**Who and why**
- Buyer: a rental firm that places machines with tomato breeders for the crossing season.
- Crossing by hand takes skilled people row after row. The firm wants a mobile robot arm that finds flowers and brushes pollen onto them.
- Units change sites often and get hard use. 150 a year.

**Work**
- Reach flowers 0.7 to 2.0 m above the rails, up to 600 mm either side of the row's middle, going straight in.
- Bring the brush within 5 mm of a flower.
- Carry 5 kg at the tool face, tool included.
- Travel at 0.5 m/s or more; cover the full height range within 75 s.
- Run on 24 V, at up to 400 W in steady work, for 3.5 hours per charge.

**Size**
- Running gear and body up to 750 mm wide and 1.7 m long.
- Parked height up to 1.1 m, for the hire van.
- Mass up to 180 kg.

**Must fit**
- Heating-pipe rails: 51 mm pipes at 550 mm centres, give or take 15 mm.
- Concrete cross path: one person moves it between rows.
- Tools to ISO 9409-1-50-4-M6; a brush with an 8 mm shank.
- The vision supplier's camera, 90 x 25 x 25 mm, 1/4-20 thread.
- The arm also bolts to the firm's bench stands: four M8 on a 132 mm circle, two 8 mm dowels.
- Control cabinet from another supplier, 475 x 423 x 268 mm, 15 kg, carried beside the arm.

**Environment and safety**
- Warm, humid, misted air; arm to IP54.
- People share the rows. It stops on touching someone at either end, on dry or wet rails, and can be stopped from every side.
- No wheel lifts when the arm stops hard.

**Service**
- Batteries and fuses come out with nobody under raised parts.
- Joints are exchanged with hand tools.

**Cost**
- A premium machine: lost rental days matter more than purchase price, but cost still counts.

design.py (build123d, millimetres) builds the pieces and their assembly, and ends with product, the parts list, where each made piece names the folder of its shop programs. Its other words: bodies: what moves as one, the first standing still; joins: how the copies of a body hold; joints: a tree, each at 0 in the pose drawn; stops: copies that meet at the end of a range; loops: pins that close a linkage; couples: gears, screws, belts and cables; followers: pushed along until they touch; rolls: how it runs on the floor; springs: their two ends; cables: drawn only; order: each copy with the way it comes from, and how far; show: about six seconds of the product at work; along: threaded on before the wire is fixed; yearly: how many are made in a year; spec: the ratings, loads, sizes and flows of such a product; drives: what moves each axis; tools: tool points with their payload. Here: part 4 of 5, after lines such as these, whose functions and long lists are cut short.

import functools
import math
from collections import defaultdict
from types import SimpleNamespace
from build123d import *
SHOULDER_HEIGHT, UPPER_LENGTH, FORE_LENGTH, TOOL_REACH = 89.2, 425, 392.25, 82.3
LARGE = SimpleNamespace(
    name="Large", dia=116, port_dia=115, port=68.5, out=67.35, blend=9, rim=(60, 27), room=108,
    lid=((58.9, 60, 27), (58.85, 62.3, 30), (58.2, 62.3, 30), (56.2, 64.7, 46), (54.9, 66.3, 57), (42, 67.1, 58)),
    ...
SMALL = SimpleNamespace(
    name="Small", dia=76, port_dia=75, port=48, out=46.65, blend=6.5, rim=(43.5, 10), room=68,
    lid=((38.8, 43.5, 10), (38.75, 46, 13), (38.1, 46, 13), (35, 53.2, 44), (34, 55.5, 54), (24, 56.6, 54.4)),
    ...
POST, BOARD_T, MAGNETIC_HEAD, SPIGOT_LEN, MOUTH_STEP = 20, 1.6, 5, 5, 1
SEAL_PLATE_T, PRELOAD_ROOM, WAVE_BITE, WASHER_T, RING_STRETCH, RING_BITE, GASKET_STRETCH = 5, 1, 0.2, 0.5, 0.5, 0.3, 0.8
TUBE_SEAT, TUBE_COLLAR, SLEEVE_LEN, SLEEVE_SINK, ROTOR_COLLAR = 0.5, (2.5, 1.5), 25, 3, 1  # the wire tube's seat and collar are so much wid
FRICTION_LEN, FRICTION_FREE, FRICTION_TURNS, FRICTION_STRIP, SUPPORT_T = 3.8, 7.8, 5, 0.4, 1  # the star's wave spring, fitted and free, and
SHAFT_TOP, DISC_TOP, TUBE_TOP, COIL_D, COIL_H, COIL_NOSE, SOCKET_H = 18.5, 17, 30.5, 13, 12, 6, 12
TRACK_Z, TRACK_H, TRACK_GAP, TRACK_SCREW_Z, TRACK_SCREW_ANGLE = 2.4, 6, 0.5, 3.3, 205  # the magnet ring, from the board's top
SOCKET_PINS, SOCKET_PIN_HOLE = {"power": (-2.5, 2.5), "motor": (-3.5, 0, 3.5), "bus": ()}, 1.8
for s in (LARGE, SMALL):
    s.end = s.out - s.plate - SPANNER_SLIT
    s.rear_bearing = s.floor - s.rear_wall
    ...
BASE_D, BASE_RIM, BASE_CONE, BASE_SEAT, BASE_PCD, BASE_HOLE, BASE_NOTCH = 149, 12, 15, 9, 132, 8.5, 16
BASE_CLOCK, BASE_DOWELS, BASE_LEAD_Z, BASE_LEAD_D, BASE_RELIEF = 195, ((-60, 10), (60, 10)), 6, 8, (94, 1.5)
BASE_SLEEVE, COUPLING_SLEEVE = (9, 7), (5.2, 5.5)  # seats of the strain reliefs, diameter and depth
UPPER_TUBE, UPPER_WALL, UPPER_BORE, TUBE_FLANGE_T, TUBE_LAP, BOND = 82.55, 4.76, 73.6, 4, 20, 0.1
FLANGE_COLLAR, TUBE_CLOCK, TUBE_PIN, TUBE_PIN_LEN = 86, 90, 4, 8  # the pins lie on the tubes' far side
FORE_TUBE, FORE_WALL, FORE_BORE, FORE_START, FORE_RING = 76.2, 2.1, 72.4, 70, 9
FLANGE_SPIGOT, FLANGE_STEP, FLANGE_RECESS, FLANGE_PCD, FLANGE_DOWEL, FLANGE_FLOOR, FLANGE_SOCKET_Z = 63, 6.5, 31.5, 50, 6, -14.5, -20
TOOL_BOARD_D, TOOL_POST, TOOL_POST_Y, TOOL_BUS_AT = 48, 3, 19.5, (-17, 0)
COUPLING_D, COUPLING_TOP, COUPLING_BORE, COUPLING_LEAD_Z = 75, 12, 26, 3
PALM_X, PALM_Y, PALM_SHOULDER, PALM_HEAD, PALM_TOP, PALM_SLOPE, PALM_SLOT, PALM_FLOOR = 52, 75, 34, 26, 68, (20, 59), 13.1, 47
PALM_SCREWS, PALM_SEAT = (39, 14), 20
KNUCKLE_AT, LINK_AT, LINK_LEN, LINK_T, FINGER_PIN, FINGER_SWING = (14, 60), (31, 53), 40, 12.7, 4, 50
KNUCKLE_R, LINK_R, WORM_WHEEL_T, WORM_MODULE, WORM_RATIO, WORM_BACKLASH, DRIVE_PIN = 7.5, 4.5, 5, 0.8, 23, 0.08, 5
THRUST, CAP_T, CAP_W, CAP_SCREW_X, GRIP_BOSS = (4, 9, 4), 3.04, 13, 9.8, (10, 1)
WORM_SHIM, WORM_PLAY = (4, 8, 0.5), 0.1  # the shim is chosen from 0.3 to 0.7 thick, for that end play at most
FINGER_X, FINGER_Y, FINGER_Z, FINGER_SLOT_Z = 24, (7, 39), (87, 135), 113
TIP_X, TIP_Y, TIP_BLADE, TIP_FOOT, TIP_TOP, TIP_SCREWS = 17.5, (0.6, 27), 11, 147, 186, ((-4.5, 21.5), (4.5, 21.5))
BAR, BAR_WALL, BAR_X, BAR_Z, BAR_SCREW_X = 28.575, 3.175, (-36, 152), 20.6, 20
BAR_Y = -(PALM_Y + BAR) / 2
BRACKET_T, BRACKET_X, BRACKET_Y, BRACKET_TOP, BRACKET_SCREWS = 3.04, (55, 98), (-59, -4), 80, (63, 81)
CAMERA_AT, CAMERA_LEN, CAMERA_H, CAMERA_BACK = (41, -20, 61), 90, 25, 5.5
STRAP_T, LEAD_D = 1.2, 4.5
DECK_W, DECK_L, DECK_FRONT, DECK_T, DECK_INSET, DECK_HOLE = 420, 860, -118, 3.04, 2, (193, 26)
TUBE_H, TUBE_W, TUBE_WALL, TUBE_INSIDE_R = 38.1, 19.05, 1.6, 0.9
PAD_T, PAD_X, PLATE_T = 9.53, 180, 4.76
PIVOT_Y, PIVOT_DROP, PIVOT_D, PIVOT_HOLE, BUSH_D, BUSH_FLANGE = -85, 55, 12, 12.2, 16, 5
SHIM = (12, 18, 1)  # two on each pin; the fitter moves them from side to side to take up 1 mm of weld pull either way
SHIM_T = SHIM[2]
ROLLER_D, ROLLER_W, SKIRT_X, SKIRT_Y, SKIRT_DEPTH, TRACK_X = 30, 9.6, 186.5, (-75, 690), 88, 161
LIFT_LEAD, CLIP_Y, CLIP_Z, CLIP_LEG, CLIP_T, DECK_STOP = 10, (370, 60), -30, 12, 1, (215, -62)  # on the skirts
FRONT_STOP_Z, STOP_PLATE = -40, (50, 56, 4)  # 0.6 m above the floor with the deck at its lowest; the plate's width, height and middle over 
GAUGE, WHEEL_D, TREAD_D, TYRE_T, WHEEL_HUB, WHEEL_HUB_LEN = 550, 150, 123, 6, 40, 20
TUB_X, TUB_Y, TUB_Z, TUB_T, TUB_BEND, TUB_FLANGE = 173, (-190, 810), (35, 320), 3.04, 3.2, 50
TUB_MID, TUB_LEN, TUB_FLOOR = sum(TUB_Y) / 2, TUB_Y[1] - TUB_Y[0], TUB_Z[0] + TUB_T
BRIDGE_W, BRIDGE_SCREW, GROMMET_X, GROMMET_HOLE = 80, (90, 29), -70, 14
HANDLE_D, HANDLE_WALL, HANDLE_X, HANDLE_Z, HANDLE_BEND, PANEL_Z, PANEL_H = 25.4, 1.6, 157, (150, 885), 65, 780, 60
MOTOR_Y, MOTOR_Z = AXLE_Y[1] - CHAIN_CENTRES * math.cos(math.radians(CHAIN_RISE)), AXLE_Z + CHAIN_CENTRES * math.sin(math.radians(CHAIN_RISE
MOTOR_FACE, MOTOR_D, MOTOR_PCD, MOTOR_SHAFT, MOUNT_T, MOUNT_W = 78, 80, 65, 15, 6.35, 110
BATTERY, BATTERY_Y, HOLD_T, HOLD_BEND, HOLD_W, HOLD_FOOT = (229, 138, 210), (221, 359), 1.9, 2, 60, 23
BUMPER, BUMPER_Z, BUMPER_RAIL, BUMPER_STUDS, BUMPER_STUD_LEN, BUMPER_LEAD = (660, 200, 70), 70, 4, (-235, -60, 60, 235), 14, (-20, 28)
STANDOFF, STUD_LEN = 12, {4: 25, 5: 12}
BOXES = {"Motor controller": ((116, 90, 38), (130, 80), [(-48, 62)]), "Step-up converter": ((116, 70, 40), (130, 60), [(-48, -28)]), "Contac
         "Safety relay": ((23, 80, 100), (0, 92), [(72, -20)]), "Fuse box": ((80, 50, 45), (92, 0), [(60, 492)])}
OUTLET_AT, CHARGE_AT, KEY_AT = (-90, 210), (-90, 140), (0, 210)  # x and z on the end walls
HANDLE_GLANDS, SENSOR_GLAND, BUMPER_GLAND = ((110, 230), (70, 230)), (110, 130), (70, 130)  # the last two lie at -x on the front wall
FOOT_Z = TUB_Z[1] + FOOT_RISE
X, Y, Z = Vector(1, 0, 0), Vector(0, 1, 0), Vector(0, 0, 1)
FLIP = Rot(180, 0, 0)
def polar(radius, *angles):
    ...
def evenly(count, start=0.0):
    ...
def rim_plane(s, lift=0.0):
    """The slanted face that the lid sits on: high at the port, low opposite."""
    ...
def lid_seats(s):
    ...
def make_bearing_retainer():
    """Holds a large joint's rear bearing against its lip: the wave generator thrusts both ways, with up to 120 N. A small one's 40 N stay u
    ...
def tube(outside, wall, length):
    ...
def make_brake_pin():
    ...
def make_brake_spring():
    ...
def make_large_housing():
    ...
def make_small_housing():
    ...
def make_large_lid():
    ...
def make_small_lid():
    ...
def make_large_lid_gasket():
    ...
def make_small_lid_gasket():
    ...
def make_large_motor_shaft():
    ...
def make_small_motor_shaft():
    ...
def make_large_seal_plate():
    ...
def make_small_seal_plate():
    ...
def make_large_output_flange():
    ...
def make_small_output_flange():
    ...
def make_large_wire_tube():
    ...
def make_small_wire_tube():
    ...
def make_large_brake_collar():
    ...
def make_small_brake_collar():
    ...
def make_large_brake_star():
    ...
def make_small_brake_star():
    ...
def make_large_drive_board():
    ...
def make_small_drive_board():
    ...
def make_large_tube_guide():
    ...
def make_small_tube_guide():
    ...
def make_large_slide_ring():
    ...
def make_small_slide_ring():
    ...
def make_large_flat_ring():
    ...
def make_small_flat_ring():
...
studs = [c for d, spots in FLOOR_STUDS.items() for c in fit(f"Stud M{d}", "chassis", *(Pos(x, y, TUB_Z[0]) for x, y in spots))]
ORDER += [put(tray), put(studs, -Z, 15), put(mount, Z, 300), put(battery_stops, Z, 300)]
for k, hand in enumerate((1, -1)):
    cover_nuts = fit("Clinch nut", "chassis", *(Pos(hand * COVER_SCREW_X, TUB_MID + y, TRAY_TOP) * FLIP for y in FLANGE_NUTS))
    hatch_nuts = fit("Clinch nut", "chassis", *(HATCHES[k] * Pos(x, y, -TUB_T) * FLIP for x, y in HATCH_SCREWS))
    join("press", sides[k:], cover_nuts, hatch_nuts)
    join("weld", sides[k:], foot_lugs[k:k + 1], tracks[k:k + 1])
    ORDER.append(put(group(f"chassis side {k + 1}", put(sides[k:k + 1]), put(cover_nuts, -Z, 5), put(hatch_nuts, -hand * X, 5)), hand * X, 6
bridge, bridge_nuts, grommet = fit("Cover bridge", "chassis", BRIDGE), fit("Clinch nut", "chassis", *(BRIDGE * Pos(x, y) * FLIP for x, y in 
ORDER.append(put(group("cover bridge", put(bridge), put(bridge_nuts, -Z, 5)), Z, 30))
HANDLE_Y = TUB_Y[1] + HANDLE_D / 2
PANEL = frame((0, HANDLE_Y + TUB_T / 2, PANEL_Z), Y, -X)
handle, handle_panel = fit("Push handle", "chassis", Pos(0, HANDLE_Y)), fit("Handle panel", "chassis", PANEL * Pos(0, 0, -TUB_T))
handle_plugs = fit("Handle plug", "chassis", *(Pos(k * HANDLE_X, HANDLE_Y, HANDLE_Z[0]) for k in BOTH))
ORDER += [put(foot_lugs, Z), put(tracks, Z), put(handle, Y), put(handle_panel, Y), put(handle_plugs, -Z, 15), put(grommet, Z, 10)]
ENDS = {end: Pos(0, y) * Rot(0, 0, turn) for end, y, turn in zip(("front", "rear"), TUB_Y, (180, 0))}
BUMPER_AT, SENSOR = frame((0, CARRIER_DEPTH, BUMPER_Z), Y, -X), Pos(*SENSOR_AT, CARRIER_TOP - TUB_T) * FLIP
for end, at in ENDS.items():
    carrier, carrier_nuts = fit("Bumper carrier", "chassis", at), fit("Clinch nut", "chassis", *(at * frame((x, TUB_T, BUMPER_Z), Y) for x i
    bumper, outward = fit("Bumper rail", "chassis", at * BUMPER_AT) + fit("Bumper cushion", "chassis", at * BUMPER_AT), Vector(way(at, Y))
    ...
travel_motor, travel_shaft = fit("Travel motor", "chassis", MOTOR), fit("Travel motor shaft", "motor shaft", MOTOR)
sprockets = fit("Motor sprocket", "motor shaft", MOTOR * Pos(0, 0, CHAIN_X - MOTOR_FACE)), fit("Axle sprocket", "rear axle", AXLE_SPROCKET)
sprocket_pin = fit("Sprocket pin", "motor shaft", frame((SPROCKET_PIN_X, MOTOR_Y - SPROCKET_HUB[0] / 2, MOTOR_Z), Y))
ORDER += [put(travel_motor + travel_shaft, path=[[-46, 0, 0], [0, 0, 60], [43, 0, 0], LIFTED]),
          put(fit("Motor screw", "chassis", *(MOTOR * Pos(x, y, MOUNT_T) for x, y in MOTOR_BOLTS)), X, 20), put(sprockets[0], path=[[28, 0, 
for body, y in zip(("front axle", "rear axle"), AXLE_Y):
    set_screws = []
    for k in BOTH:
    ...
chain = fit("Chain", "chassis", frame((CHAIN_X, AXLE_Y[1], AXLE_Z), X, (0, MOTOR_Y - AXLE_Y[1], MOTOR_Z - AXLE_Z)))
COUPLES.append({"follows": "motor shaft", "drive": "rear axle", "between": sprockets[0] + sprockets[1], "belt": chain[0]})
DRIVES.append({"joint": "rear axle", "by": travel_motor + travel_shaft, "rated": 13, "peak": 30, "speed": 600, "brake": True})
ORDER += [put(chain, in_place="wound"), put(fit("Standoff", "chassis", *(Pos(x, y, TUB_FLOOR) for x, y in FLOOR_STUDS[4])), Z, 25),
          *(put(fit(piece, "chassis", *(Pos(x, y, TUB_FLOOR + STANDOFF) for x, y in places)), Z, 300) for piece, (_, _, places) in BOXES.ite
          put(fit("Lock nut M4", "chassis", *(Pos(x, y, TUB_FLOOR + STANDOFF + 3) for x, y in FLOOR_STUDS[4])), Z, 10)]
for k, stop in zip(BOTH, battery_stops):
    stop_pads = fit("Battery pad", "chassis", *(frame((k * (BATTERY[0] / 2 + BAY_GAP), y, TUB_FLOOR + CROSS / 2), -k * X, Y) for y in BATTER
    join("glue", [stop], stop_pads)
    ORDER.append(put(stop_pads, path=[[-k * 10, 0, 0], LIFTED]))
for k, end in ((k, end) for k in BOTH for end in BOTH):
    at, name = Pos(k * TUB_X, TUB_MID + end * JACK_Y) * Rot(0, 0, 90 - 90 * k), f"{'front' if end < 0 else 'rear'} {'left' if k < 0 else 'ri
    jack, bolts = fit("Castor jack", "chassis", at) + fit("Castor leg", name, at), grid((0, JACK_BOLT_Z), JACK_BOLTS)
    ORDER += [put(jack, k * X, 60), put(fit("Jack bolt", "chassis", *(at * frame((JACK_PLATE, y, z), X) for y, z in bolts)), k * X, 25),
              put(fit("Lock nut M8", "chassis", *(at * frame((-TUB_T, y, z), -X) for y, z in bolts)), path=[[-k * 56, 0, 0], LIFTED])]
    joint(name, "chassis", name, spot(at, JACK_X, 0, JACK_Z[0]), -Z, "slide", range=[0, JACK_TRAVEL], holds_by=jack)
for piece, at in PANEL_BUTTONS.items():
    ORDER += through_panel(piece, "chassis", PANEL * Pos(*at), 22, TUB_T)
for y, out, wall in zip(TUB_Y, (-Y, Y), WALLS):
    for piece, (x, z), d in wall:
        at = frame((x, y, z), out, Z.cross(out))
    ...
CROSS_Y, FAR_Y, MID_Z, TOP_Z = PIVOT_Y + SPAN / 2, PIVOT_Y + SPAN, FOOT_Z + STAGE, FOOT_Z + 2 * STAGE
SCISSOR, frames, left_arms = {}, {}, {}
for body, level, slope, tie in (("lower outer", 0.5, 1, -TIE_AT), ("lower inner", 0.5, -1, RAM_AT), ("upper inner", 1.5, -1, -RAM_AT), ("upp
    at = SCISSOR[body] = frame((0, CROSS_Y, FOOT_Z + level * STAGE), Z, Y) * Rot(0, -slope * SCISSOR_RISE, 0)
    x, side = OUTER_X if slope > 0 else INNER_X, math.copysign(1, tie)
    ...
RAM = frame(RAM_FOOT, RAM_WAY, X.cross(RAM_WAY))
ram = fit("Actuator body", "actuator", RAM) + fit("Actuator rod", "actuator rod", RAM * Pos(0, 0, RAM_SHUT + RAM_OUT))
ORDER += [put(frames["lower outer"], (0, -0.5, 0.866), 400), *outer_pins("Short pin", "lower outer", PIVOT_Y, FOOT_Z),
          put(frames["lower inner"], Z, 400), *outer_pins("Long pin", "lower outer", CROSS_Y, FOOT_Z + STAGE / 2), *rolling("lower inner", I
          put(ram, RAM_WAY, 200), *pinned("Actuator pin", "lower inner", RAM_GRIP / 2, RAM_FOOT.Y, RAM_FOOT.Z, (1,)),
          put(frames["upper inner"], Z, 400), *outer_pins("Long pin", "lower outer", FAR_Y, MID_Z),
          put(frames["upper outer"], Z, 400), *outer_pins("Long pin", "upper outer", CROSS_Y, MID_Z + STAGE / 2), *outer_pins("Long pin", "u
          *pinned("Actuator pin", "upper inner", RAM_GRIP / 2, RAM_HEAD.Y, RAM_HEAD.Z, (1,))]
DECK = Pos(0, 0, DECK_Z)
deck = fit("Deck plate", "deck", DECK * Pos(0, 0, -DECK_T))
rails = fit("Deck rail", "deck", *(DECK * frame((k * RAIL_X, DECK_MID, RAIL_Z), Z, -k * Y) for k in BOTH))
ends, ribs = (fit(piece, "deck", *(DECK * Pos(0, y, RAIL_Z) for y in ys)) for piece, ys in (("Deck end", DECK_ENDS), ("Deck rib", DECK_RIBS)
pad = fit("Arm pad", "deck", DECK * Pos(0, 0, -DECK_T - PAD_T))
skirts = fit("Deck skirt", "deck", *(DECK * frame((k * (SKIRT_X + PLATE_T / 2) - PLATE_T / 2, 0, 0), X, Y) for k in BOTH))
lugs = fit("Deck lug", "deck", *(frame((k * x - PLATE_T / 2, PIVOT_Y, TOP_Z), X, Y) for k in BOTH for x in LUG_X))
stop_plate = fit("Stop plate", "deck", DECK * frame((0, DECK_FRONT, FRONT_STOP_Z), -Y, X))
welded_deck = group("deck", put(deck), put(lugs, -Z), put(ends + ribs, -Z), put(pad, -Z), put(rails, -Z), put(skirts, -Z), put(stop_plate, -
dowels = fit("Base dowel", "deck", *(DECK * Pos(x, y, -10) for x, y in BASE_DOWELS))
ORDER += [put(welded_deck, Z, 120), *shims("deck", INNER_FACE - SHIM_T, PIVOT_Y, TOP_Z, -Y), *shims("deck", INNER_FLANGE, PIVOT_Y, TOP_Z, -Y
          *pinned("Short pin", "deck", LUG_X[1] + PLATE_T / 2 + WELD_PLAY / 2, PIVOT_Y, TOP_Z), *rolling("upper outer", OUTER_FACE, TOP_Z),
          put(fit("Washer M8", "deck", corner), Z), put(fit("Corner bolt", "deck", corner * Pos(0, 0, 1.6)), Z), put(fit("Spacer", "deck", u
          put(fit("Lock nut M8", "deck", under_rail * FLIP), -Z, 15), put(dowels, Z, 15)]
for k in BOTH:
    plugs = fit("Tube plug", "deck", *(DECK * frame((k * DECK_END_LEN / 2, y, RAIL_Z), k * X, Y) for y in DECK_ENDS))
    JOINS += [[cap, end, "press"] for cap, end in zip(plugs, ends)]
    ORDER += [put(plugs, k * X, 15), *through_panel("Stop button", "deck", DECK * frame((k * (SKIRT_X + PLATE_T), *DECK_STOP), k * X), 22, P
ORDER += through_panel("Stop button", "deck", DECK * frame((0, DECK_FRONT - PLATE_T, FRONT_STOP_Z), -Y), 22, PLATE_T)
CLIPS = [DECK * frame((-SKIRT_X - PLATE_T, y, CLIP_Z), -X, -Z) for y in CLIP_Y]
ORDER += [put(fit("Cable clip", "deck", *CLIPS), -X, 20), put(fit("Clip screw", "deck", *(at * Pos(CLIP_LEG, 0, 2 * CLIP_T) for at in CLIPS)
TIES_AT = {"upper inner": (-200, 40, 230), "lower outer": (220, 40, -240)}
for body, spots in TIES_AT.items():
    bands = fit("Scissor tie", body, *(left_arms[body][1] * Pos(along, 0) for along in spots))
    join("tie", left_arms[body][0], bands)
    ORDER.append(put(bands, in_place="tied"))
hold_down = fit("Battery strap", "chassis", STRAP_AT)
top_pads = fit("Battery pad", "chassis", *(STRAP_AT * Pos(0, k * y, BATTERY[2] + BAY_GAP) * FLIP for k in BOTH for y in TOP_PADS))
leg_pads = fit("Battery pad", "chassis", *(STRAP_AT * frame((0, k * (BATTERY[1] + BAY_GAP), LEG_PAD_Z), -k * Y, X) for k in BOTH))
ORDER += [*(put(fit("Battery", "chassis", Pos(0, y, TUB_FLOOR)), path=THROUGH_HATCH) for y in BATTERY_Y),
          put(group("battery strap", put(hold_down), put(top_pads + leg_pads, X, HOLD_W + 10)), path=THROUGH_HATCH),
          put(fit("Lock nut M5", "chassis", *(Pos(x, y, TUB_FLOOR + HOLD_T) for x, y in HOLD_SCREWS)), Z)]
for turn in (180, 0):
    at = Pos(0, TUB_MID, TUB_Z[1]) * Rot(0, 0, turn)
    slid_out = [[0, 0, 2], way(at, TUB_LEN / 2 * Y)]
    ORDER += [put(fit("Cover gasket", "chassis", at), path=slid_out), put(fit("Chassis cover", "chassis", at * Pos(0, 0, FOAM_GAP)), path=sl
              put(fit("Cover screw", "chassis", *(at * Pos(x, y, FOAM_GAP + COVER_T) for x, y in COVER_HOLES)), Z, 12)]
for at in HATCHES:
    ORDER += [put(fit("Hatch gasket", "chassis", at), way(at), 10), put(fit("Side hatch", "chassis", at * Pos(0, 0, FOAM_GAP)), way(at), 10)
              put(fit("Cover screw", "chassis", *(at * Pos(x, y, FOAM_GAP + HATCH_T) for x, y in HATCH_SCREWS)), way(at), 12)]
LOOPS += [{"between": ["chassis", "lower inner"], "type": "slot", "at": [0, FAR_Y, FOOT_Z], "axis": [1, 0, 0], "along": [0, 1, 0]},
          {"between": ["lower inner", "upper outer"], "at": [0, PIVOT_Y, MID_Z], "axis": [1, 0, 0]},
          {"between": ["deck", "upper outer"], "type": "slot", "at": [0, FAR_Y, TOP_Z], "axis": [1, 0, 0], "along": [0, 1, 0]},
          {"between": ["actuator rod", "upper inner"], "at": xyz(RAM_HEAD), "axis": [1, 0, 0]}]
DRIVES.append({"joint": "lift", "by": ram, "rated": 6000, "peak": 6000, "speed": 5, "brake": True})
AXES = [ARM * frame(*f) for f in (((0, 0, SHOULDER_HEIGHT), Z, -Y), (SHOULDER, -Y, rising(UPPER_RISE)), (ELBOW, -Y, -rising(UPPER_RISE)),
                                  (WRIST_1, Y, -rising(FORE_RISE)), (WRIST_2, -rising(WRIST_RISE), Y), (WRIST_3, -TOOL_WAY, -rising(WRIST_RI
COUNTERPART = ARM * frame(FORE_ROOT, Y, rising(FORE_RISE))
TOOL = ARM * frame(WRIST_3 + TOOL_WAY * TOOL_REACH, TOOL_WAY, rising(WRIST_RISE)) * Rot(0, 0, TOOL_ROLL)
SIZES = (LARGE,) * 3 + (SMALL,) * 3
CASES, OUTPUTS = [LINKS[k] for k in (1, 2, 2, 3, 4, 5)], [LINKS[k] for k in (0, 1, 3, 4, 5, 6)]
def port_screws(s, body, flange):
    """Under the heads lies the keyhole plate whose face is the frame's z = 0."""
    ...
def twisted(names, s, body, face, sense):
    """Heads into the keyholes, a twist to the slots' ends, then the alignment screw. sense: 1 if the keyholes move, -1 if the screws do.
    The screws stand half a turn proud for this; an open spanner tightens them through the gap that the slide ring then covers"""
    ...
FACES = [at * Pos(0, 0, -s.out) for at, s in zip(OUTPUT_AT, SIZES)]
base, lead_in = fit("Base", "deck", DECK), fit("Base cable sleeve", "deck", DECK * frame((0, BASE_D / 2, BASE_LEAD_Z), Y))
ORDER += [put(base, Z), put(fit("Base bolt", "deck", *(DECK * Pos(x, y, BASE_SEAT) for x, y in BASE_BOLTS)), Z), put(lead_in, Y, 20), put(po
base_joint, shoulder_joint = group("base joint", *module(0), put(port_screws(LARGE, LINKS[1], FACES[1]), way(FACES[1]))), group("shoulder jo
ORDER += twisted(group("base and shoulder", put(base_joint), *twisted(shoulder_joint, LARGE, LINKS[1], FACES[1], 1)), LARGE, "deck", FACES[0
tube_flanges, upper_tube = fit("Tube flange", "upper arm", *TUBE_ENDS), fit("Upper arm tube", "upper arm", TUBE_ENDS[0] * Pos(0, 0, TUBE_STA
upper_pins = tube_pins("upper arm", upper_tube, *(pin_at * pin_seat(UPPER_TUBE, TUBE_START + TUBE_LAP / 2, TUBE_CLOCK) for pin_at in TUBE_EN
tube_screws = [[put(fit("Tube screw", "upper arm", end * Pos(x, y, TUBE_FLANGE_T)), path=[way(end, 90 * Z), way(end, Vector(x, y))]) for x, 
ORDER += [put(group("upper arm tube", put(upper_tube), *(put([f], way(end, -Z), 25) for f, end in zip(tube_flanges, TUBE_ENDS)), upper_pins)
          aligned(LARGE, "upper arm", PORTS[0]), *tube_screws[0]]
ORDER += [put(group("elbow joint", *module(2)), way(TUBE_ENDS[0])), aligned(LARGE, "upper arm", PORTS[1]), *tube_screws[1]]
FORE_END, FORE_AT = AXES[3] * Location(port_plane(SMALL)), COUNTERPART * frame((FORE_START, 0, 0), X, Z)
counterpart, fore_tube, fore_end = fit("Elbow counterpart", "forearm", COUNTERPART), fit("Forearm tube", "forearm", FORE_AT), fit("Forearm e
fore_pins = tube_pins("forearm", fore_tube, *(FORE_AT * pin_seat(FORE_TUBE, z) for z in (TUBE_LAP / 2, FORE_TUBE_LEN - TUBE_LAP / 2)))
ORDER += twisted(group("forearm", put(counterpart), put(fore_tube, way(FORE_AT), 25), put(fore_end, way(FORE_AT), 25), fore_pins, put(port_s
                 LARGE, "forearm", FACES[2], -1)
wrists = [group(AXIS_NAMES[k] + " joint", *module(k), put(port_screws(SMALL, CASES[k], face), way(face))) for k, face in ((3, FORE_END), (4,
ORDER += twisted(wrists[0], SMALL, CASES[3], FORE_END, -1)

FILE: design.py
ORDER += twisted(group("wrists 2 and 3", put(wrists[1]), *twisted(wrists[2], SMALL, CASES[5], FACES[4], -1)), SMALL, CASES[4], FACES[3], -1)
tool_flange, INWARD, OUTWARD = fit("Tool flange", "tool", TOOL), way(TOOL, -Z), way(TOOL)
TOOL_BOARD = TOOL * Pos(0, 0, FLANGE_FLOOR - TOOL_POST) * FLIP
tool_board, tool_bus = fit("Tool board", "tool", TOOL_BOARD), fit("Tool board socket", "tool", TOOL_BOARD * Pos(*TOOL_BUS_AT, BOARD_T) * Rot(0, 0, 90))
join("solder", tool_board, tool_bus)
ORDER += twisted(group("tool flange", put(tool_flange), put(fit("Tool socket", "tool", TOOL * frame((SOCKET_FLAT, 0, FLANGE_SOCKET_Z), X)), way(TOOL, X), 15),
                       put(fit("Short post", "tool", *(TOOL * Pos(x, y, FLANGE_FLOOR) * FLIP for x, y in TOOL_POSTS)), INWARD), put(tool_board, INWARD), put(tool_bus, INWARD),
                       put(fit("Tool board screw", "tool", *(TOOL_BOARD * Pos(x, y, BOARD_T) for x, y in TOOL_POSTS)), INWARD), put(port_screws(SMALL, "tool", FACES[5]), INWARD)), SMALL, "tool", FACES[5], -1)
for s, at, face, case, out in zip(SIZES, AXES, FACES, CASES, OUTPUTS):
    ring_at, seats = face * Pos(0, 0, s.bright + 0.1), lid_seats(s)
    # The slide ring opens at its slit; the flat ring and the forearm's gasket are stretched over the joint
    ORDER += [put(fit(f"{s.name} slide ring", out, ring_at), in_place="opened"), put(fit(f"{s.name} flat ring", out, face * Pos(0, 0, s.bright - 0.1)), in_place="opened"),
              put(fit(f"{s.name} lid gasket", case, at * Location(rim_plane(s))), way(at), 60), put(fit(f"{s.name} lid", case, at), way(at), 60),
              put([c for seat, rise in zip(seats, s.screw_rise) for c in fit("Long lid screw" if rise else "Lid screw", case, at * Pos(*seat))], way(at), 20)]
ORDER.append(put(fit("Forearm gasket", "forearm", FORE_END * Pos(0, 0, SMALL.bright - RING_BITE / 2)), in_place="opened"))

# Gripper: one worm turns both knuckles, and a second link keeps each finger parallel
coupling, tool_dowel, lead_out = fit("Coupling", "tool", TOOL), fit("Tool dowel", "tool", TOOL * Pos(FLANGE_PCD / 2, 0, -6)), fit("Gripper cable sleeve", "tool", TOOL * frame((0, -COUPLING_D / 2, COUPLING_LEAD_Z), -Y))
palm, grip_motor, grip_shaft, worm = fit("Palm", "tool", TOOL), fit("Grip motor", "tool", TOOL), fit("Grip motor shaft", "worm", TOOL), fit("Worm", "worm", TOOL)
join("press", tool_flange, tool_dowel)
join("press", coupling, lead_out)
ACROSS = way(TOOL, X)
steps = [put(palm), put(grip_motor + grip_shaft, INWARD, 60), put(fit("Grip motor screw", "tool", *(TOOL * Pos(x, y, PALM_FLOOR) for x, y in GRIP_MOTOR_SCREWS)), OUTWARD, 30),
         put(fit("Worm shim", "tool", TOOL * Pos(0, 0, PALM_FLOOR)), OUTWARD, 30),  # chosen from the slot's depth and the height of worm and bearings together
         put(fit("Thrust bearing", "tool", TOOL * Pos(0, 0, THRUST_Z[0])), OUTWARD, 30), put(worm, OUTWARD, 25), put(fit("Thrust bearing", "tool", TOOL * Pos(0, 0, THRUST_Z[1])), OUTWARD, 15),
         put(fit("Worm cap", "tool", TOOL * Pos(0, 0, PALM_TOP)), OUTWARD, 10), put(fit("Cap screw", "tool", *(TOOL * Pos(x, y, PALM_TOP + CAP_T) for x, y in CAP_SCREWS)), OUTWARD, 15)]
TIPS = {}
for k, hand in ((1, "far"), (-1, "near")):
    half = TOOL * Rot(0, 0, 90 - 90 * k)
    knuckle_at, link_at, swing = half * frame((0, *KNUCKLE_AT), X, Z), half * frame((0, *LINK_AT), X, Z), way(half, -X)
    knuckle, wheel = fit("Knuckle", hand + " knuckle", knuckle_at), fit("Worm wheel", hand + " knuckle", knuckle_at * Rot(0, 0, 90 + 90 * k))
    drive_pin = fit("Drive pin", hand + " knuckle", knuckle_at * Pos(DRIVE_PIN, 0, -6))
    finger, TIPS[hand] = fit("Finger", hand + " finger", half), fit("Fingertip", hand + " finger", half)
    palm_pins = fit("Finger pin", "tool", *(half * frame((-FINGER_X / 2, y, z), X) for y, z in (KNUCKLE_AT, LINK_AT)))
    finger_pins = fit("Finger pin", hand + " finger", *(half * frame((-FINGER_X / 2, y, z), X) for y, z in FINGER_PINS))
    join("press", knuckle, drive_pin)
    join("press", wheel, drive_pin)
    join("press", palm, palm_pins)
    join("press", finger, finger_pins)
    steps += [put(group(hand + " knuckle", put(knuckle), put(wheel, INWARD, 25), put(drive_pin, ACROSS, 15)), way(half, Y), 40), put(fit("Finger link", hand + " link", link_at), OUTWARD, 30), put(palm_pins, ACROSS, 30),
              put(finger, OUTWARD, 30), put(finger_pins, ACROSS, 30), put(TIPS[hand], OUTWARD, 20), put(fit("Tip screw", hand + " finger", *(half * Pos(x, y, TIP_SEAT) for x, y in TIP_SCREWS)), OUTWARD, 25)]
    joint("fingers" if k > 0 else "near knuckle", "tool", hand + " knuckle", knuckle_at.position, swing, **({"range": [0, FINGER_SWING]} if k > 0 else {}))
    joint(hand + " finger", hand + " knuckle", hand + " finger", spot(knuckle_at, LINK_LEN, 0, 0), swing)
    joint(hand + " link", "tool", hand + " link", link_at.position, swing)
    LOOPS.append({"between": [hand + " link", hand + " finger"], "at": spot(link_at, LINK_LEN, 0, 0), "axis": swing})
    COUPLES.append({"follows": "worm", "drive": "fingers", "ratio": -WORM_RATIO, "between": worm + wheel} if k > 0 else {"follows": "near knuckle", "drive": "worm", "ratio": -1 / WORM_RATIO, "between": wheel + worm})
joint("worm", "tool", "worm", spot(TOOL, 0, 0, KNUCKLE_AT[1]), OUTWARD)
DRIVES.append({"joint": "fingers", "by": grip_motor + grip_shaft, "rated": 1.2, "peak": 2.5, "speed": 78})  # 0.12 and 0.25 N m x 23 x 0.45
gripper = group("gripper", *steps)
BAR_AT, CAMERA = TOOL * Pos(0, BAR_Y, BAR_Z), TOOL * Pos(CAMERA_AT[0], CAMERA_AT[1], CAMERA_AT[2] - 1)
HEAD_AT = TOOL * frame((BRACKET_X[1] - BRACKET_T, *CAMERA_AT[1:]), -X, Z)
ORDER += [put(tool_dowel, OUTWARD, 10), put(coupling, OUTWARD, 20), put(fit("Coupling screw", "tool", *(TOOL * Pos(x, y, COUPLING_SEAT) for x, y in FLANGE_BOLTS)), OUTWARD, 25), put(lead_out, way(TOOL, -Y), 10),
          put(gripper, OUTWARD, 20), put(fit("Palm screw", "tool", *(TOOL * Pos(x, y, PALM_SEAT) for x, y in PALM_BOLTS)), OUTWARD, 35),
          put(fit("Camera bar", "tool", BAR_AT), way(TOOL, -Y), 20),
          *(put(fit("Bar spacer", "tool", BAR_AT * frame((k * BAR_SCREW_X, BAR / 2 - BAR_WALL, 0), -Y)), way(TOOL, -X), 70) for k in (1, -1)),
          put(fit("Bar screw", "tool", *(BAR_AT * frame((k * BAR_SCREW_X, -BAR / 2, 0), -Y) for k in BOTH)), way(TOOL, -Y), 45),
          put(fit("Camera bracket", "tool", TOOL), OUTWARD, 20), put(fit("Bracket screw", "tool", *(TOOL * Pos(x, BAR_Y, BRACKET_Z + BRACKET_T) for x in BRACKET_SCREWS)), OUTWARD, 15)]
ORDER += [put(group("camera", put(fit("Camera", "tool", CAMERA) + fit("Camera glass", "tool", CAMERA)), put(fit("Ball head", "tool", HEAD_AT), ACROSS, 10)), OUTWARD, 50),
          put(fit("Head screw", "tool", HEAD_AT * Pos(0, 0, -BRACKET_T) * FLIP), ACROSS, 15),
          put(fit("Brush ferrule", "far finger", TOOL) + fit("Bristles", "far finger", TOOL), OUTWARD, 45)]  # both tips pinch the brush with 15 N; it is listed with one of them

# Straps that hold the tool's cables: x points to the cable
UPPER_RUN, FORE_RUN = AXES[1] * frame((0, 0, 0), X, (0, 0.55, -0.84)), COUNTERPART * frame((0, 0, 0), X, (0, 0.93, -0.37))
STRAPS = (("Cable tie", "upper arm", UPPER_RUN, 128, 3), ("Upper arm strap", "upper arm", UPPER_RUN, 170, 25), ("Forearm strap", "forearm", FORE_RUN, 207, 20))
for piece, body, run, at, _ in STRAPS:
    band = fit(piece, body, run * Pos(0, 0, at))
    join("tie", upper_tube if body == "upper arm" else fore_tube, band)  # closed by a ratchet or by hook and loop
    ORDER.append(put(band, in_place="tied"))


def route(d, finish, *points):
    """A cable through (body, frame, point) or (body, frame, point, direction); without a direction it heads from the point before to the one after."""
    spots = [Vector(spot(p[1], *p[2])) for p in points]
    ways = [way(p[1], Vector(p[3]).normalized()) if len(p) > 3 else xyz((spots[min(k + 1, len(spots) - 1)] - spots[max(k - 1, 0)]).normalized()) for k, p in enumerate(points)]
    return {"d": d, "finish": finish, "through": [[p[0], xyz(at), to] for p, at, to in zip(points, spots, ways)]}


def backward(points):
    return [(body, at, point, -Vector(to)) for body, at, point, to in points[::-1]]


def plug(s, use, pole):
    x, y, a = s.sockets[use]
    return Vector(x, y, s.board_top + (SOCKET_H if "bus" not in use else SOCKET_H / 2)) + X.rotate(Axis.Z, a) * pole


def by_tube(k, use, pole, lane):
    """From a socket over the top of the wire tube and down through it."""
    s, at, case = SIZES[k], AXES[k], CASES[k]
    start, mouth = plug(s, "tube " + use, pole), Vector(*lane, s.floor + TUBE_TOP + 2)
    across = Vector(mouth.X - start.X, mouth.Y - start.Y)
    crest = Vector((start.X + mouth.X) / 2, (start.Y + mouth.Y) / 2, s.board_top + SOCKET_H + 5 + abs(pole) + pole / 2)
    return [(case, at, start, Z), (case, at, crest, across), (case, at, mouth, -Z), (OUTPUTS[k], at, (*lane, s.hub_end + 2), -Z)]


def by_port(k, use, pole):
    """From a socket past the board's flat and down towards the port."""
    s, at, case = SIZES[k], AXES[k], CASES[k]
    start = plug(s, "port " + use, pole)
    x = s.room / 2 - 3.5
    return [(case, at, start, Z), (case, at, ((start.X + x) / 2, start.Y, start.Z + (x - start.X) / 2), X), (case, at, (x, start.Y, start.Z), -Z), (case, at, (x + 1, start.Y * 0.6, s.floor + 3), -Z)]


# Each joint keeps the wires that run through its tube: they are threaded before their plugs are soldered on, and plug into the next board
CABLES = []
for use, pole, lane, d, finish in (("power", 2.5, (0, 1.9), 1.9, "red plastic"), ("power", -2.5, (1.65, -0.95), 1.9, "black plastic"), ("bus", 0, (-1.65, -0.95), 1.8, "white plastic")):
    tube_, port_ = functools.partial(by_tube, use=use, pole=pole, lane=lane), functools.partial(by_port, use=use, pole=pole)
    aside = Vector(*lane)
    runs = [[("deck", DECK, (lane[0], BASE_D / 2 - 6, BASE_LEAD_Z + lane[1]), -Y), ("deck", DECK, (lane[0], 12, BASE_LEAD_Z + lane[1] - 1), -Y), *backward(tube_(0))], port_(0) + backward(tube_(1)),
            port_(1) + [("upper arm", AXES[1], (x, lane[0] * 2, lane[1] * 2), X) for x in (LARGE.port + 10, UPPER_LENGTH - LARGE.port - 10)] + backward(port_(2)),
            tube_(2) + [("forearm", COUNTERPART, (x, lane[0] * 2, lane[1] * 2), X) for x in (40, FORE_LENGTH - SMALL.port)] + backward(port_(3)),
            tube_(3) + backward(port_(4)), tube_(4) + backward(port_(5))]
    CABLES += [route(d, finish, *run) for run in runs]
    # The last run carries 0.4 A in thin wire: it is plugged into the tool board first, and its slack is drawn up under the lid
    cavity = {2.5: 1.9, -2.5: 0.6, 0: -1.25}[pole]
    CABLES.append(route(1, finish, *tube_(5), *(("tool", TOOL_BOARD, (x, cavity, BOARD_T + 2.2), -X) for x in (-8, TOOL_BUS_AT[0] + 3))))
for s, at, case in zip(SIZES, AXES, CASES):
    hole, rise = Vector(*polar(s.lead_circle, s.lead_angle)[0]), s.board_top + SOCKET_H
    for pole, lane in zip(SOCKET_PINS["motor"], polar(0.6 * s.phase_wire, *evenly(3, s.lead_angle))):
        start, end = hole + Vector(*lane), plug(s, "motor", pole)
        CABLES.append(route(s.phase_wire, "yellow plastic", (case, at, start + Z * (s.stack_top + s.overhang), Z), (case, at, start + Z * rise, Z),
                            (case, at, (start + end) / 2 + Z * (rise / 2 + 6), end - start - Z * end.Z), (case, at, end, -Z)))
CABLES.append(route(2.4, "grey plastic", ("tool", TOOL_BOARD, (TOOL_BOARD_D / 2 - 4.5, 0, BOARD_T), Z), ("tool", TOOL_BOARD, (TOOL_BOARD_D / 2 - 1, 0, BOARD_T + 3), X), ("tool", TOOL, (SOCKET_FLAT - 9, 0, FLANGE_SOCKET_Z - 2), X)))


def on_arm(body, sense):
    """Through the ties on a scissor arm's top."""
    return [(body, left_arms[body][1], (along, 0, (TUBE_H + LIFT_LEAD) / 2), sense * X) for along in TIES_AT[body]]


# Outside: the camera's and the gripper's leads, bundled behind the bar and strapped along the arm
T, F, U, D = ("tool", TOOL), ("forearm", COUNTERPART), ("upper arm", UPPER_RUN), ("deck", DECK)
FORE_LEAD, UPPER_LEAD = (FORE_TUBE + LEAD_D) / 2, (UPPER_TUBE + LEAD_D) / 2
HANGING, YELLOW_PLUG, SPLICE = ("forearm", DECK), ((51, -32, -19), (82, -30, -29)), (126, -22, 6)
USB_PLUG = Vector(CAMERA_AT) + (2, -CAMERA_LEN / 2, -3)
# The joints turn on, but these leads have slack for about a quarter turn each way at the base and at each wrist
CABLES += [
    route(4, "black rubber", (*T, (0, -12, COUPLING_LEAD_Z), -Y), (*T, (0, -48, COUPLING_LEAD_Z), -Y), (*T, (16, -60, -8)), (*T, (34, -42, -13)), (*T, YELLOW_PLUG[0])),
    route(13, "yellow plastic", *((*T, p) for p in YELLOW_PLUG)),
    route(4, "black rubber", (*T, YELLOW_PLUG[1]), (*T, (102, -26, -26)), (*T, (100, -28, -6)), (*T, (76, -34, -4)), (*T, (96, -30, 4)), (*T, SPLICE)),
    route(7, "black plastic", (*T, USB_PLUG), (*T, USB_PLUG - 12 * Y)),
    route(4, "black rubber", (*T, USB_PLUG + 2 * Y, -Y), (*T, USB_PLUG - 12 * Y, -Y), (*T, (60, -88, 57)), (*T, (94, -70, 53)), (*T, (130, -42, 48)), (*T, (138, -28, 28)), (*T, (118, -28, 4)), (*T, (92, -30, -12)),
          (*T, (96, -32, -28)), (*T, (116, -30, -28)), (*T, (108, -24, -16)), (*T, (88, -22, -24)), (*T, (98, -22, -42)), (*T, (114, -24, -40)), (*T, (122, -20, -14)), (*T, SPLICE)),
    route(9, "grey plastic", (*T, (90, -30, -40)), (*T, (94, -30, -66))),

    route(LEAD_D, "black rubber", (*T, SPLICE), (*T, (84, -10, -52)), (*T, (45, 44, -125)), (*F, (262, 62, 20)), (*F, (246, 47, -18)), (*F, (243, 30, -46))),
    route(15, "black plastic", (*F, (243, 30, -46)), (*F, (243, -14, -46))),
    route(17, "green plastic", (*F, (243, -14, -46)), (*F, (244, -41, -46))),
    route(9, "black rubber", (*F, (244, -41, -46)), (*F, (244, -53, -46))),  # the plug's strain relief
    route(LEAD_D, "black rubber", (*F, (244, -53, -46), -Y), *((*HANGING, p) for p in ((83, -20, 264), (62, -20, 222), (20, -18, 190), (-8, -10, 230), (8, 10, 292))), (*F, (280, -10, 50)), (*F, (252, 32, 34)), (*F, (240, 44, 6)),
          ("forearm", FORE_RUN, (FORE_LEAD, 0, 228), -Z), ("forearm", FORE_RUN, (FORE_LEAD, 0, 206), -Z), (*F, (194, 46, 6)), (*F, (196, 20, 46)), (*F, (205, -40, 30)), (*F, (150, -72, -12)), (*F, (95, -42, -30)), (*F, (66, 10, -56)), (*F, (56, 46, -34))),
    route(LEAD_D, "black rubber", (*F, (56, 46, -34)), (*F, (62, 20, -62)), (*U, (UPPER_LEAD + 22, -14, 300)), (*U, (UPPER_LEAD, 0, 197), -Z), (*U, (UPPER_LEAD, 0, 126), -Z), (*D, (85, 20, 110)), (*D, (90, 130, 20)), (*D, (70, 300, 3)), (*D, (40, 640, 3))),
    route(7, "grey plastic", (*D, (0, BASE_D / 2 + 10, BASE_LEAD_Z), Y), (*D, (0, 200, 4)), (*D, (30, 600, 4)), *((*D, (10 + x, 672 + 0.5 * y, 5 + 4 * n)) for n, (x, y) in enumerate(polar(105, 0, 90, 180, 270, 350, 80, 170)))),
    route(LIFT_LEAD, "black rubber", *((*D, (10 + x, 672 + 0.6 * y, 9 + 3 * n)) for n, (x, y) in enumerate(polar(70, 300, 30, 120, 210, 300, 30, 120, 210))), (*D, (-110, 590, 8)), (*D, (-198, 566, 10)), (*D, (-226, 525, -10)),
          (*D, (-216, 465, -31)), *(("deck", at, (0, 0, LIFT_LEAD / 2 + CLIP_T), way(at.inverse(), -Y)) for at in CLIPS), (*D, (-200, 25, -36)), (*D, (-204, -2, -84)), (*D, (-188, -24, -112)), (*D, (-172, -48, -90)),
          *(("upper inner", DECK, p) for p in ((-165, -40, -58), (-150, -8, -58))), *on_arm("upper inner", 1),
          *(("upper inner", Pos(), (x, FAR_Y + y, MID_Z + z)) for x, y, z in ((-148, 0, 42), (-185, 36, 50), (-222, 5, 42))), ("lower outer", Pos(), (-202, FAR_Y - 50, MID_Z + 14)),
          *on_arm("lower outer", -1), *(("chassis", Pos(), p) for p in ((-174, PIVOT_Y - 30, FOOT_Z + 32), (-168, TUB_Y[0] - 25, TUB_Z[1] + 25), (-160, TUB_Y[0] - 75, 275), (-115, TUB_Y[0] - 100, OUTLET_AT[1] + 15))),
          ("chassis", Pos(), (OUTLET_AT[0], TUB_Y[0] - 40, OUTLET_AT[1]), Y)),
    # The deck's stop buttons join the lift's cable at its front clip
    route(4, "yellow plastic", (*D, (0, DECK_FRONT - PLATE_T + 45, FRONT_STOP_Z), Y), (*D, (20, -25, -30)), (*D, (70, 90, -31)), (*D, (125, 170, -42)), (*D, (SKIRT_X + PLATE_T - 45, DECK_STOP[0] - 6, DECK_STOP[1]), X)),
    route(4, "yellow plastic", (*D, (SKIRT_X + PLATE_T - 45, *DECK_STOP), -X), (*D, (0, DECK_STOP[0], -30)), (*D, (45 - SKIRT_X - PLATE_T, *DECK_STOP), -X)),
    route(4, "yellow plastic", (*D, (45 - SKIRT_X - PLATE_T, DECK_STOP[0] - 6, DECK_STOP[1]), X), (*D, (-125, 170, -42)), (*D, (-165, 100, -45)), (*D, (-175, 20, -62)), (*D, (-176, -20, -88)),
          (*D, (-190, -22, -100)), (*D, (-206, 8, -66)), ("deck", CLIPS[1] * Pos(0, 0, LIFT_LEAD / 2 + CLIP_T), way(CLIPS[1].inverse(), -7 * Y), way(CLIPS[1].inverse(), Y)))]
# In the chassis
C, POLE_Z = ("chassis", Pos()), TUB_FLOOR + BATTERY[2] + 6


def terminal(name, x, y, copy=0):
    size, _, places = BOXES[name]
    return places[copy][0] + x, places[copy][1] + y, TUB_FLOOR + STANDOFF + size[2]


def duct(x, rise, sense=1):
    """Along the floor, between a battery stop and the side, under the hatch's sill."""
    return [((x, y, TUB_FLOOR + rise), sense * Y) for y in (140, 290, 440)[::sense]]


def lead(d, finish, start, end, crest, start_way=Z, end_way=-Z):
    return route(d, finish, (*C, start, start_way), *((*C, *p) if len(p) == 2 else (*C, p) for p in crest), (*C, end, end_way))


control, converter, contactor, relay, fuses = (functools.partial(terminal, name) for name in BOXES)
REAR = TUB_Y[1] - 45


def outlet(x, z):
    return OUTLET_AT[0] + x, TUB_Y[0] + 30, OUTLET_AT[1] + z


def gland(end, x, z):
    """Inward through an end wall."""
    return [(spot(ENDS[end], x, y, z), way(ENDS[end], -Y)) for y in (24, -12)]


def from_sensor(end, to, crest):
    at = ENDS[end]
    return lead(4, "grey plastic", spot(at * SENSOR, 0, 0, -45), to, [spot(at, GAUGE / 2 - 30, 45, SENSOR_GLAND[1] + 35), spot(at, SENSOR_GLAND[0] + 35, 62, SENSOR_GLAND[1] + 5), *gland(end, *SENSOR_GLAND), *crest])


def from_bumper(end, to, crest):
    at = ENDS[end]
    return lead(4, "yellow plastic", spot(at * BUMPER_AT, *BUMPER_LEAD, 0), to, [spot(at, BUMPER_GLAND[0] - 25, 42, BUMPER_GLAND[1] - 16), *gland(end, *BUMPER_GLAND), *crest], way(at, -Y))


def from_handle(button, k, to, crest):
    """Down behind the right leg, clear of the sliding cover."""
    at, x = PANEL * Pos(*PANEL_BUTTONS[button], -45), HANDLE_X + (3, -3)[k]
    leg, (gland_x, gland_z) = [((x, HANDLE_Y + HANDLE_D / 2 + 3, z), -Z) for z in (600, 290)], HANDLE_GLANDS[k]
    return lead(5, "yellow plastic", xyz(at.position), to, [(at.position.X + 25, REAR - 15, PANEL_Z - 30), (HANDLE_X - 35, HANDLE_Y + 12, 680 - 15 * k), *leg, (gland_x + 22, TUB_Y[1] + 56, gland_z + 12),
                                                            *gland("rear", gland_x, gland_z), *crest], -Y)


GROMMET_AT = Vector(GROMMET_X, TUB_MID, TUB_Z[1])
CABLES += [
    # Power
    lead(7, "red plastic", (75, BATTERY_Y[1], POLE_Z), fuses(15, -15), [(72, 450, 250)], Y + Z / 2),
    lead(7, "red plastic", (-75, BATTERY_Y[1], POLE_Z), (75, BATTERY_Y[0], POLE_Z), [(0, 290, 272)], X + Z / 2, X - Z / 2),
    lead(7, "black plastic", (-75, BATTERY_Y[0], POLE_Z), control(-45, 35), [(-82, 128, 250)], Z / 2 - Y),
    lead(6, "black plastic", (-75, BATTERY_Y[0], POLE_Z), fuses(-30, -15), [((-105, 275, POLE_Z + 12), Y), ((-105, 410, POLE_Z + 8), Y), (-30, 472, 190)], Y - X + Z),
    lead(7, "red plastic", fuses(32, -15), contactor(10, 10, 1), [((122, 478, 128), X), ((152, 478, 85), -Z), *duct(152, 4.5, -1), ((152, 100, 100), Z), ((131, 88, 142), -X)]),
    lead(7, "red plastic", contactor(-2, 12, 1), contactor(2, 12), [(75, 82, 134)]),
    lead(7, "red plastic", contactor(-12, 10), control(40, 20), [((16, 81, 134), -X)]),
    lead(6, "red plastic", control(45, -25), converter(45, 15), [(-3, 12, 115)]),
    lead(6, "black plastic", control(-45, -25), converter(-45, 15), [(-93, 12, 115)]),
    lead(8, "black rubber", converter(-20, -20), outlet(0, -5), [(-80, -90, 185)], end_way=-Y),
    lead(8, "black rubber", control(-30, 20), (MOTOR_FACE - 195, MOTOR_Y, MOTOR_Z), [((-112, 88, 124), -X), ((-151, 100, 85), -Z), *duct(-152.5, 5), (-152, MOTOR_Y - 50, 100)], end_way=X),
    lead(7, "black rubber", control(0, 30), GROMMET_AT, [(-55, 120, 255), ((GROMMET_X, 200, 293), Y), ((GROMMET_X, TUB_MID - 28, 293), Y)], end_way=Z),
    route(7, "black rubber", (*C, GROMMET_AT, Z), (*C, GROMMET_AT + 20 * Z, Z), ("actuator", RAM, (-25, -85, 25)), ("actuator", RAM, (-40, -26, 42), Y)),
    *(lead(6, finish, fuses(-34 + 9 * k, 15), (CHARGE_AT[0] + 7 * k - 3.5, TUB_Y[1] - 22, CHARGE_AT[1]), [(9 * k - 10, 545, 180), (8 * k - 78, 660, 185)], end_way=Y) for k, finish in enumerate(("black plastic", "red plastic"))),
    # The key, there and back, and the logic supply that it switches: plus and minus in each lead
    *(lead(3, "red plastic", fuses(-13 + 3 * k, 15), (KEY_AT[0], REAR, KEY_AT[1] + 15 * k), [(38, 565, 195 + 12 * k)], end_way=Y) for k in BOTH),
    lead(5, "grey plastic", fuses(32, 0), relay(6, 25), [((126, 490, 128), X), ((158, 486, 85), -Z), *duct(158.5, 3.5, -1), (157, 80, 110), (145, 55, 165), (108, 15, 184)]),
    lead(5, "grey plastic", fuses(-34, 0), control(-45, 5), [(-20, 492, 128), (-125, 482, 95), *duct(-159.5, 3.5, -1), ((-158, 85, 85), Z), ((-125, 72, 120), X)]),
    lead(6, "grey plastic", fuses(-22, 2), outlet(-7, 2), [(-20, 503, 140), (-135, 492, 100), *duct(-165.5, 4, -1), (-163, 75, 48), (-152, 20, 110), (-125, -80, 195)], end_way=-Y),
    # Stop circuit and commands
    from_handle("Stop button", 0, relay(6, 5), [(140, 620, 210), (160, 505, 100), *duct(164, 3.5, -1), (161, 70, 100), (155, 35, 165), (114, -8, 188)]),
    from_handle("Reset button", 1, relay(6, 15), [(128, 620, 225), (160, 500, 115), *duct(161, 10, -1), (162, 82, 115), (152, 48, 178), (112, 3, 194)]),
    lead(5, "yellow plastic", outlet(7, 2), relay(-6, -25), [(10, -85, 205)], Y),
    from_bumper("front", relay(-6, -35), [(10, -100, 175)]),
    from_bumper("rear", relay(6, -5), [(115, 740, 165), (122, 600, 190), (148, 468, 140), *duct(158, 18, -1), (157, 95, 135), (150, 50, 192), (112, -20, 196)]),
    *(lead(4, "yellow plastic", relay(6 * k, 35), contactor(0, -12, copy), [((74 + 14 * k, 35, 168), Y + k * X / 2)]) for copy, k in enumerate(BOTH)),
    lead(5, "yellow plastic", relay(-6, 15), control(30, -10), [(25, 22, 180)]),
    lead(4, "#6a3d9a plastic", outlet(0, 7), control(-10, -25), [(-75, -70, 212), (-60, 15, 160)], Y),
    from_sensor("front", control(-25, -25), [(-105, -80, 140), (-80, 10, 135)]),
    from_sensor("rear", control(15, 5), [(150, 730, 150), (135, 600, 168), (135, 490, 150), (144, 462, 110), *duct(151, 19, -1), (143, 118, 120), (70, 115, 165), (-15, 80, 140)])]


def copies(name, piece):
    return [place * piece for place in PLACES[name]]


if __name__ == "__main__":
    assembly = Compound(children=[
        *copies("Large housing", make_large_housing()),  # Large housing
        *copies("Small housing", make_small_housing()),  # Small housing
        *copies("Large lid", make_large_lid()),  # Large lid
        *copies("Small lid", make_small_lid()),  # Small lid
        *copies("Large lid gasket", make_large_lid_gasket()),  # Large lid gasket
        *copies("Small lid gasket", make_small_lid_gasket()),  # Small lid gasket
        *copies("Large motor shaft", make_large_motor_shaft()),  # Large motor shaft
        *copies("Small motor shaft", make_small_motor_shaft()),  # Small motor shaft
        *copies("Large seal plate", make_large_seal_plate()),  # Large seal plate
        *copies("Small seal plate", make_small_seal_plate()),  # Small seal plate
        *copies("Large output flange", make_large_output_flange()),  # Large output flange
        *copies("Small output flange", make_small_output_flange()),  # Small output flange
        *copies("Large wire tube", make_large_wire_tube()),  # Large wire tube
        *copies("Small wire tube", make_small_wire_tube()),  # Small wire tube
        *copies("Large brake collar", make_large_brake_collar()),  # Large brake collar
        *copies("Small brake collar", make_small_brake_collar()),  # Small brake collar
        *copies("Large brake star", make_large_brake_star()),  # Large brake star
        *copies("Small brake star", make_small_brake_star()),  # Small brake star
        *copies("Large drive board", make_large_drive_board()),  # Large drive board
        *copies("Small drive board", make_small_drive_board()),  # Small drive board
        *copies("Large tube guide", make_large_tube_guide()),  # Large tube guide
        *copies("Small tube guide", make_small_tube_guide()),  # Small tube guide
        *copies("Large slide ring", make_large_slide_ring()),  # Large slide ring
        *copies("Small slide ring", make_small_slide_ring()),  # Small slide ring
        *copies("Large flat ring", make_large_flat_ring()),  # Large flat ring
        *copies("Small flat ring", make_small_flat_ring()),  # Small flat ring
        *copies("Brake pin", make_brake_pin()),  # Brake pin
        *copies("Brake spring", make_brake_spring()),  # Brake spring
        *copies("Bearing retainer", make_bearing_retainer()),  # Bearing retainer
        *copies("Base", make_base()),  # Base
        *copies("Tube flange", make_tube_flange()),  # Tube flange
        *copies("Upper arm tube", make_upper_arm_tube()),  # Upper arm tube
        *copies("Elbow counterpart", make_elbow_counterpart()),  # Elbow counterpart
        *copies("Forearm tube", make_forearm_tube()),  # Forearm tube
        *copies("Forearm end", make_forearm_end()),  # Forearm end
        *copies("Forearm gasket", make_forearm_gasket()),  # Forearm gasket
        *copies("Tool flange", make_tool_flange()),  # Tool flange
        *copies("Tool board", make_tool_board()),  # Tool board
        *copies("Coupling", make_coupling()),  # Coupling
        *copies("Palm", make_palm()),  # Palm
        *copies("Worm cap", make_worm_cap()),  # Worm cap
        *copies("Knuckle", make_knuckle()),  # Knuckle
        *copies("Finger link", make_finger_link()),  # Finger link
        *copies("Finger", make_finger()),  # Finger
        *copies("Fingertip", make_fingertip()),  # Fingertip
        *copies("Camera bar", make_camera_bar()),  # Camera bar
        *copies("Bar spacer", make_bar_spacer()),  # Bar spacer
        *copies("Camera bracket", make_camera_bracket()),  # Camera bracket
        *copies("Deck plate", make_deck_plate()),  # Deck plate
        *copies("Deck rail", make_deck_rail()),  # Deck rail
        *copies("Deck rib", make_deck_rib()),  # Deck rib
        *copies("Deck end", make_deck_end()),  # Deck end
        *copies("Arm pad", make_arm_pad()),  # Arm pad
        *copies("Deck skirt", make_deck_skirt()),  # Deck skirt
        *copies("Deck lug", make_deck_lug()),  # Deck lug
        *copies("Stop plate", make_stop_plate()),  # Stop plate
        *copies("Scissor arm", make_scissor_arm()),  # Scissor arm
        *copies("Outer scissor arm", make_outer_scissor_arm()),  # Outer scissor arm
        *copies("Cross tube", make_cross_tube()),  # Cross tube
        *copies("Tie tube", make_tie_tube()),  # Tie tube
        *copies("Actuator lug", make_actuator_lug()),  # Actuator lug
        *copies("Pivot bush", make_pivot_bush()),  # Pivot bush
        *copies("Long pin", make_long_pin()),  # Long pin
        *copies("Actuator pin", make_actuator_pin()),  # Actuator pin
        *copies("Short pin", make_short_pin()),  # Short pin
        *copies("Roller", make_roller()),  # Roller
        *copies("Foot lug", make_foot_lug()),  # Foot lug
        *copies("Roller track", make_roller_track()),  # Roller track
        *copies("Chassis tray", make_chassis_tray()),  # Chassis tray
        *copies("Chassis side", make_chassis_side()),  # Chassis side
        *copies("Chassis cover", make_chassis_cover()),  # Chassis cover
        *copies("Cover gasket", make_cover_gasket()),  # Cover gasket
        *copies("Cover bridge", make_cover_bridge()),  # Cover bridge

        *copies("Bumper carrier", make_bumper_carrier()),  # Bumper carrier
        *copies("Side hatch", make_side_hatch()),  # Side hatch
        *copies("Hatch gasket", make_hatch_gasket()),  # Hatch gasket
        *copies("Push handle", make_push_handle()),  # Push handle
        *copies("Handle panel", make_handle_panel()),  # Handle panel
        *copies("Motor mount", make_motor_mount()),  # Motor mount
        *copies("Battery strap", make_battery_strap()),  # Battery strap
        *copies("Axle", make_axle()),  # Axle
        *copies("Rail wheel", make_rail_wheel()),  # Rail wheel
        *copies("Tyre", make_tyre()),  # Tyre
        *copies("Large stator", stator(LARGE)),  # Large stator
        *copies("Small stator", stator(SMALL)),  # Small stator
        *copies("Large end winding", winding(LARGE)),  # Large end winding
        *copies("Small end winding", winding(SMALL)),  # Small end winding
        *copies("Large rotor", ring(LARGE.rotor, LARGE.air - 1.2, LARGE.stack_z - 2, LARGE.stack_top + 2)),  # Large rotor
        *copies("Small rotor", ring(SMALL.rotor, SMALL.air - 1.2, SMALL.stack_z - 2, SMALL.stack_top + 2)),  # Small rotor
        *copies("Large bearing outer ring", bearing_ring(LARGE, True)),  # Large bearing outer ring
        *copies("Small bearing outer ring", bearing_ring(SMALL, True)),  # Small bearing outer ring
        *copies("Large bearing inner ring", bearing_ring(LARGE, False)),  # Large bearing inner ring
        *copies("Small bearing inner ring", bearing_ring(SMALL, False)),  # Small bearing inner ring
        *copies("Large shaft seal", ring(*LARGE.seal[:2], 0, LARGE.seal[2])),  # Large shaft seal
        *copies("Small shaft seal", ring(*SMALL.seal[:2], 0, SMALL.seal[2])),  # Small shaft seal
        *copies("Large wave generator", wave_generator(LARGE)),  # Large wave generator
        *copies("Small wave generator", wave_generator(SMALL)),  # Small wave generator
        *copies("Large flexspline", flexspline(LARGE)),  # Large flexspline
        *copies("Small flexspline", flexspline(SMALL)),  # Small flexspline
        *copies("Large circular spline", circular_spline(LARGE)),  # Large circular spline
        *copies("Small circular spline", circular_spline(SMALL)),  # Small circular spline
        *copies("Large outer race", outer_race(LARGE)),  # Large outer race
        *copies("Small outer race", outer_race(SMALL)),  # Small outer race
        *copies("Large inner race", inner_race(LARGE)),  # Large inner race
        *copies("Small inner race", inner_race(SMALL)),  # Small inner race
        *copies("Large preload spring", ring(LARGE.bearing[1] - 3, LARGE.bearing[1] - 0.3, 0, PRELOAD_ROOM + WAVE_BITE)),  # Large preload spring
        *copies("Small preload spring", ring(SMALL.bearing[1] - 3, SMALL.bearing[1] - 0.3, 0, PRELOAD_ROOM + WAVE_BITE)),  # Small preload spring
        *copies("Large friction spring", friction_spring(LARGE)),  # Large friction spring
        *copies("Small friction spring", friction_spring(SMALL)),  # Small friction spring
        *copies("Large brake shim", ring(LARGE.bearing[0] + 0.1, LARGE.support, 0, SUPPORT_T)),  # Large brake shim
        *copies("Small brake shim", ring(SMALL.bearing[0] + 0.1, SMALL.support, 0, SUPPORT_T)),  # Small brake shim
        *copies("Large circlip", circlip(LARGE)),  # Large circlip
        *copies("Small circlip", circlip(SMALL)),  # Small circlip
        *copies("Large code disc", code_disc(LARGE)),  # Large code disc
        *copies("Small code disc", code_disc(SMALL)),  # Small code disc
        *copies("Large magnet ring", magnet_ring(LARGE)),  # Large magnet ring
        *copies("Small magnet ring", magnet_ring(SMALL)),  # Small magnet ring
        *copies("Brake coil", make_brake_coil()),  # Brake coil
        *copies("Brake plunger", make_brake_plunger()),  # Brake plunger
        *copies("Large lead sleeve", ring(*LARGE.lead_sleeve, 0, SLEEVE_LEN)),  # Large lead sleeve
        *copies("Small lead sleeve", ring(*SMALL.lead_sleeve, 0, SLEEVE_LEN)),  # Small lead sleeve
        *copies("Optical read head", block(4, 4, 1.2)),  # Optical read head
        *copies("Magnetic read head", block(MAGNETIC_HEAD, MAGNETIC_HEAD, TRACK_Z - TRACK_GAP)),  # Magnetic read head
        *copies("Power socket", block(10.2, 5.2, SOCKET_H)),  # Power socket
        *copies("Bus socket", block(6.5, 4.2, SOCKET_H / 2)),  # Bus socket
        *copies("Motor socket", block(12, 5.2, SOCKET_H)),  # Motor socket
        *copies("Tool board socket", block(8.3, 6, 4.3)),  # Tool board socket
        *copies("Post", standoff(POST)),  # Post
        *copies("Short post", ring(3.2, 6, 0, TOOL_POST)),  # Short post
        *copies("Base dowel", rod(8, 16)),  # Base dowel
        *copies("Base cable sleeve", sleeve(BASE_SLEEVE, 6.9, 11.5, 16)),  # Base cable sleeve
        *copies("Tool socket", make_tool_socket()),  # Tool socket
        *copies("Tool dowel", rod(FLANGE_DOWEL, 14)),  # Tool dowel
        *copies("Tube pin", rod(TUBE_PIN, TUBE_PIN_LEN)),  # Tube pin
        *copies("Gripper cable sleeve", sleeve(COUPLING_SLEEVE, 3.9, 7, 12)),  # Gripper cable sleeve
        *copies("Grip motor", make_grip_motor()),  # Grip motor
        *copies("Grip motor shaft", make_grip_shaft()),  # Grip motor shaft
        *copies("Worm", make_worm()),  # Worm
        *copies("Worm wheel", make_worm_wheel()),  # Worm wheel
        *copies("Thrust bearing", make_thrust_bearing()),  # Thrust bearing
        *copies("Worm shim", ring(WORM_SHIM[0] + 0.1, WORM_SHIM[1], 0, WORM_SHIM[2])),  # Worm shim
        *copies("Drive pin", rod(2.5, 12)),  # Drive pin
        *copies("Finger pin", rod(FINGER_PIN, FINGER_X)),  # Finger pin
        *copies("Brush ferrule", make_ferrule()),  # Brush ferrule
        *copies("Bristles", make_bristles()),  # Bristles
        *copies("Camera", make_camera()),  # Camera
        *copies("Camera glass", make_camera_glass()),  # Camera glass
        *copies("Ball head", make_ball_head()),  # Ball head
        *copies("Cable tie", strap(UPPER_TUBE, STRAPS[0][4], STRAP_T)),  # Cable tie
        *copies("Upper arm strap", strap(UPPER_TUBE, STRAPS[1][4], STRAP_T)),  # Upper arm strap
        *copies("Forearm strap", strap(FORE_TUBE, STRAPS[2][4], STRAP_T)),  # Forearm strap
        *copies("Actuator body", make_actuator_body()),  # Actuator body
        *copies("Actuator rod", make_actuator_rod()),  # Actuator rod
        *copies("Bearing unit", make_bearing_unit()),  # Bearing unit
        *copies("Bearing insert", make_bearing_insert()),  # Bearing insert
        *copies("Wheel pin", tube(6, 1.2, WHEEL_HUB)),  # Wheel pin
        *copies("Sprocket pin", tube(6, 1.2, 34)),  # Sprocket pin
        *copies("Axle sprocket", make_axle_sprocket()),  # Axle sprocket
        *copies("Axle key", make_axle_key()),  # Axle key
        *copies("Motor sprocket", make_motor_sprocket()),  # Motor sprocket
        *copies("Chain", make_chain()),  # Chain
        *copies("Travel motor", make_travel_motor()),  # Travel motor
        *copies("Travel motor shaft", make_travel_shaft()),  # Travel motor shaft
        *copies("Battery", make_battery()),  # Battery
        *copies("Battery pad", make_battery_pad()),  # Battery pad
        *copies("Bumper rail", make_bumper_rail()),  # Bumper rail
        *copies("Bumper cushion", make_bumper_cushion()),  # Bumper cushion
        *copies("Motor controller", footed("Motor controller")),  # Motor controller
        *copies("Contactor", footed("Contactor")),  # Contactor
        *copies("Step-up converter", footed("Step-up converter")),  # Step-up converter
        *copies("Safety relay", footed("Safety relay")),  # Safety relay
        *copies("Fuse box", footed("Fuse box")),  # Fuse box
        *copies("Standoff", ring(4.3, 8, 0, STANDOFF)),  # Standoff
        *copies("Castor jack", make_castor_jack()),  # Castor jack
        *copies("Castor leg", make_castor_leg()),  # Castor leg
        *copies("Shim", ring(SHIM[0], SHIM[1], 0, SHIM_T)),  # Shim
        *copies("Tube plug", make_tube_plug()),  # Tube plug
        *copies("Handle plug", make_handle_plug()),  # Handle plug
        *copies("Cable clip", make_cable_clip()),  # Cable clip
        *copies("Scissor tie", make_scissor_tie()),  # Scissor tie
        *copies("Cable gland", make_cable_gland()),  # Cable gland
        *copies("Washer M8", ring(8.4, 16, 0, 1.6)),  # Washer M8
        *copies("Washer M10", ring(10.5, 20, 0, 2)),  # Washer M10
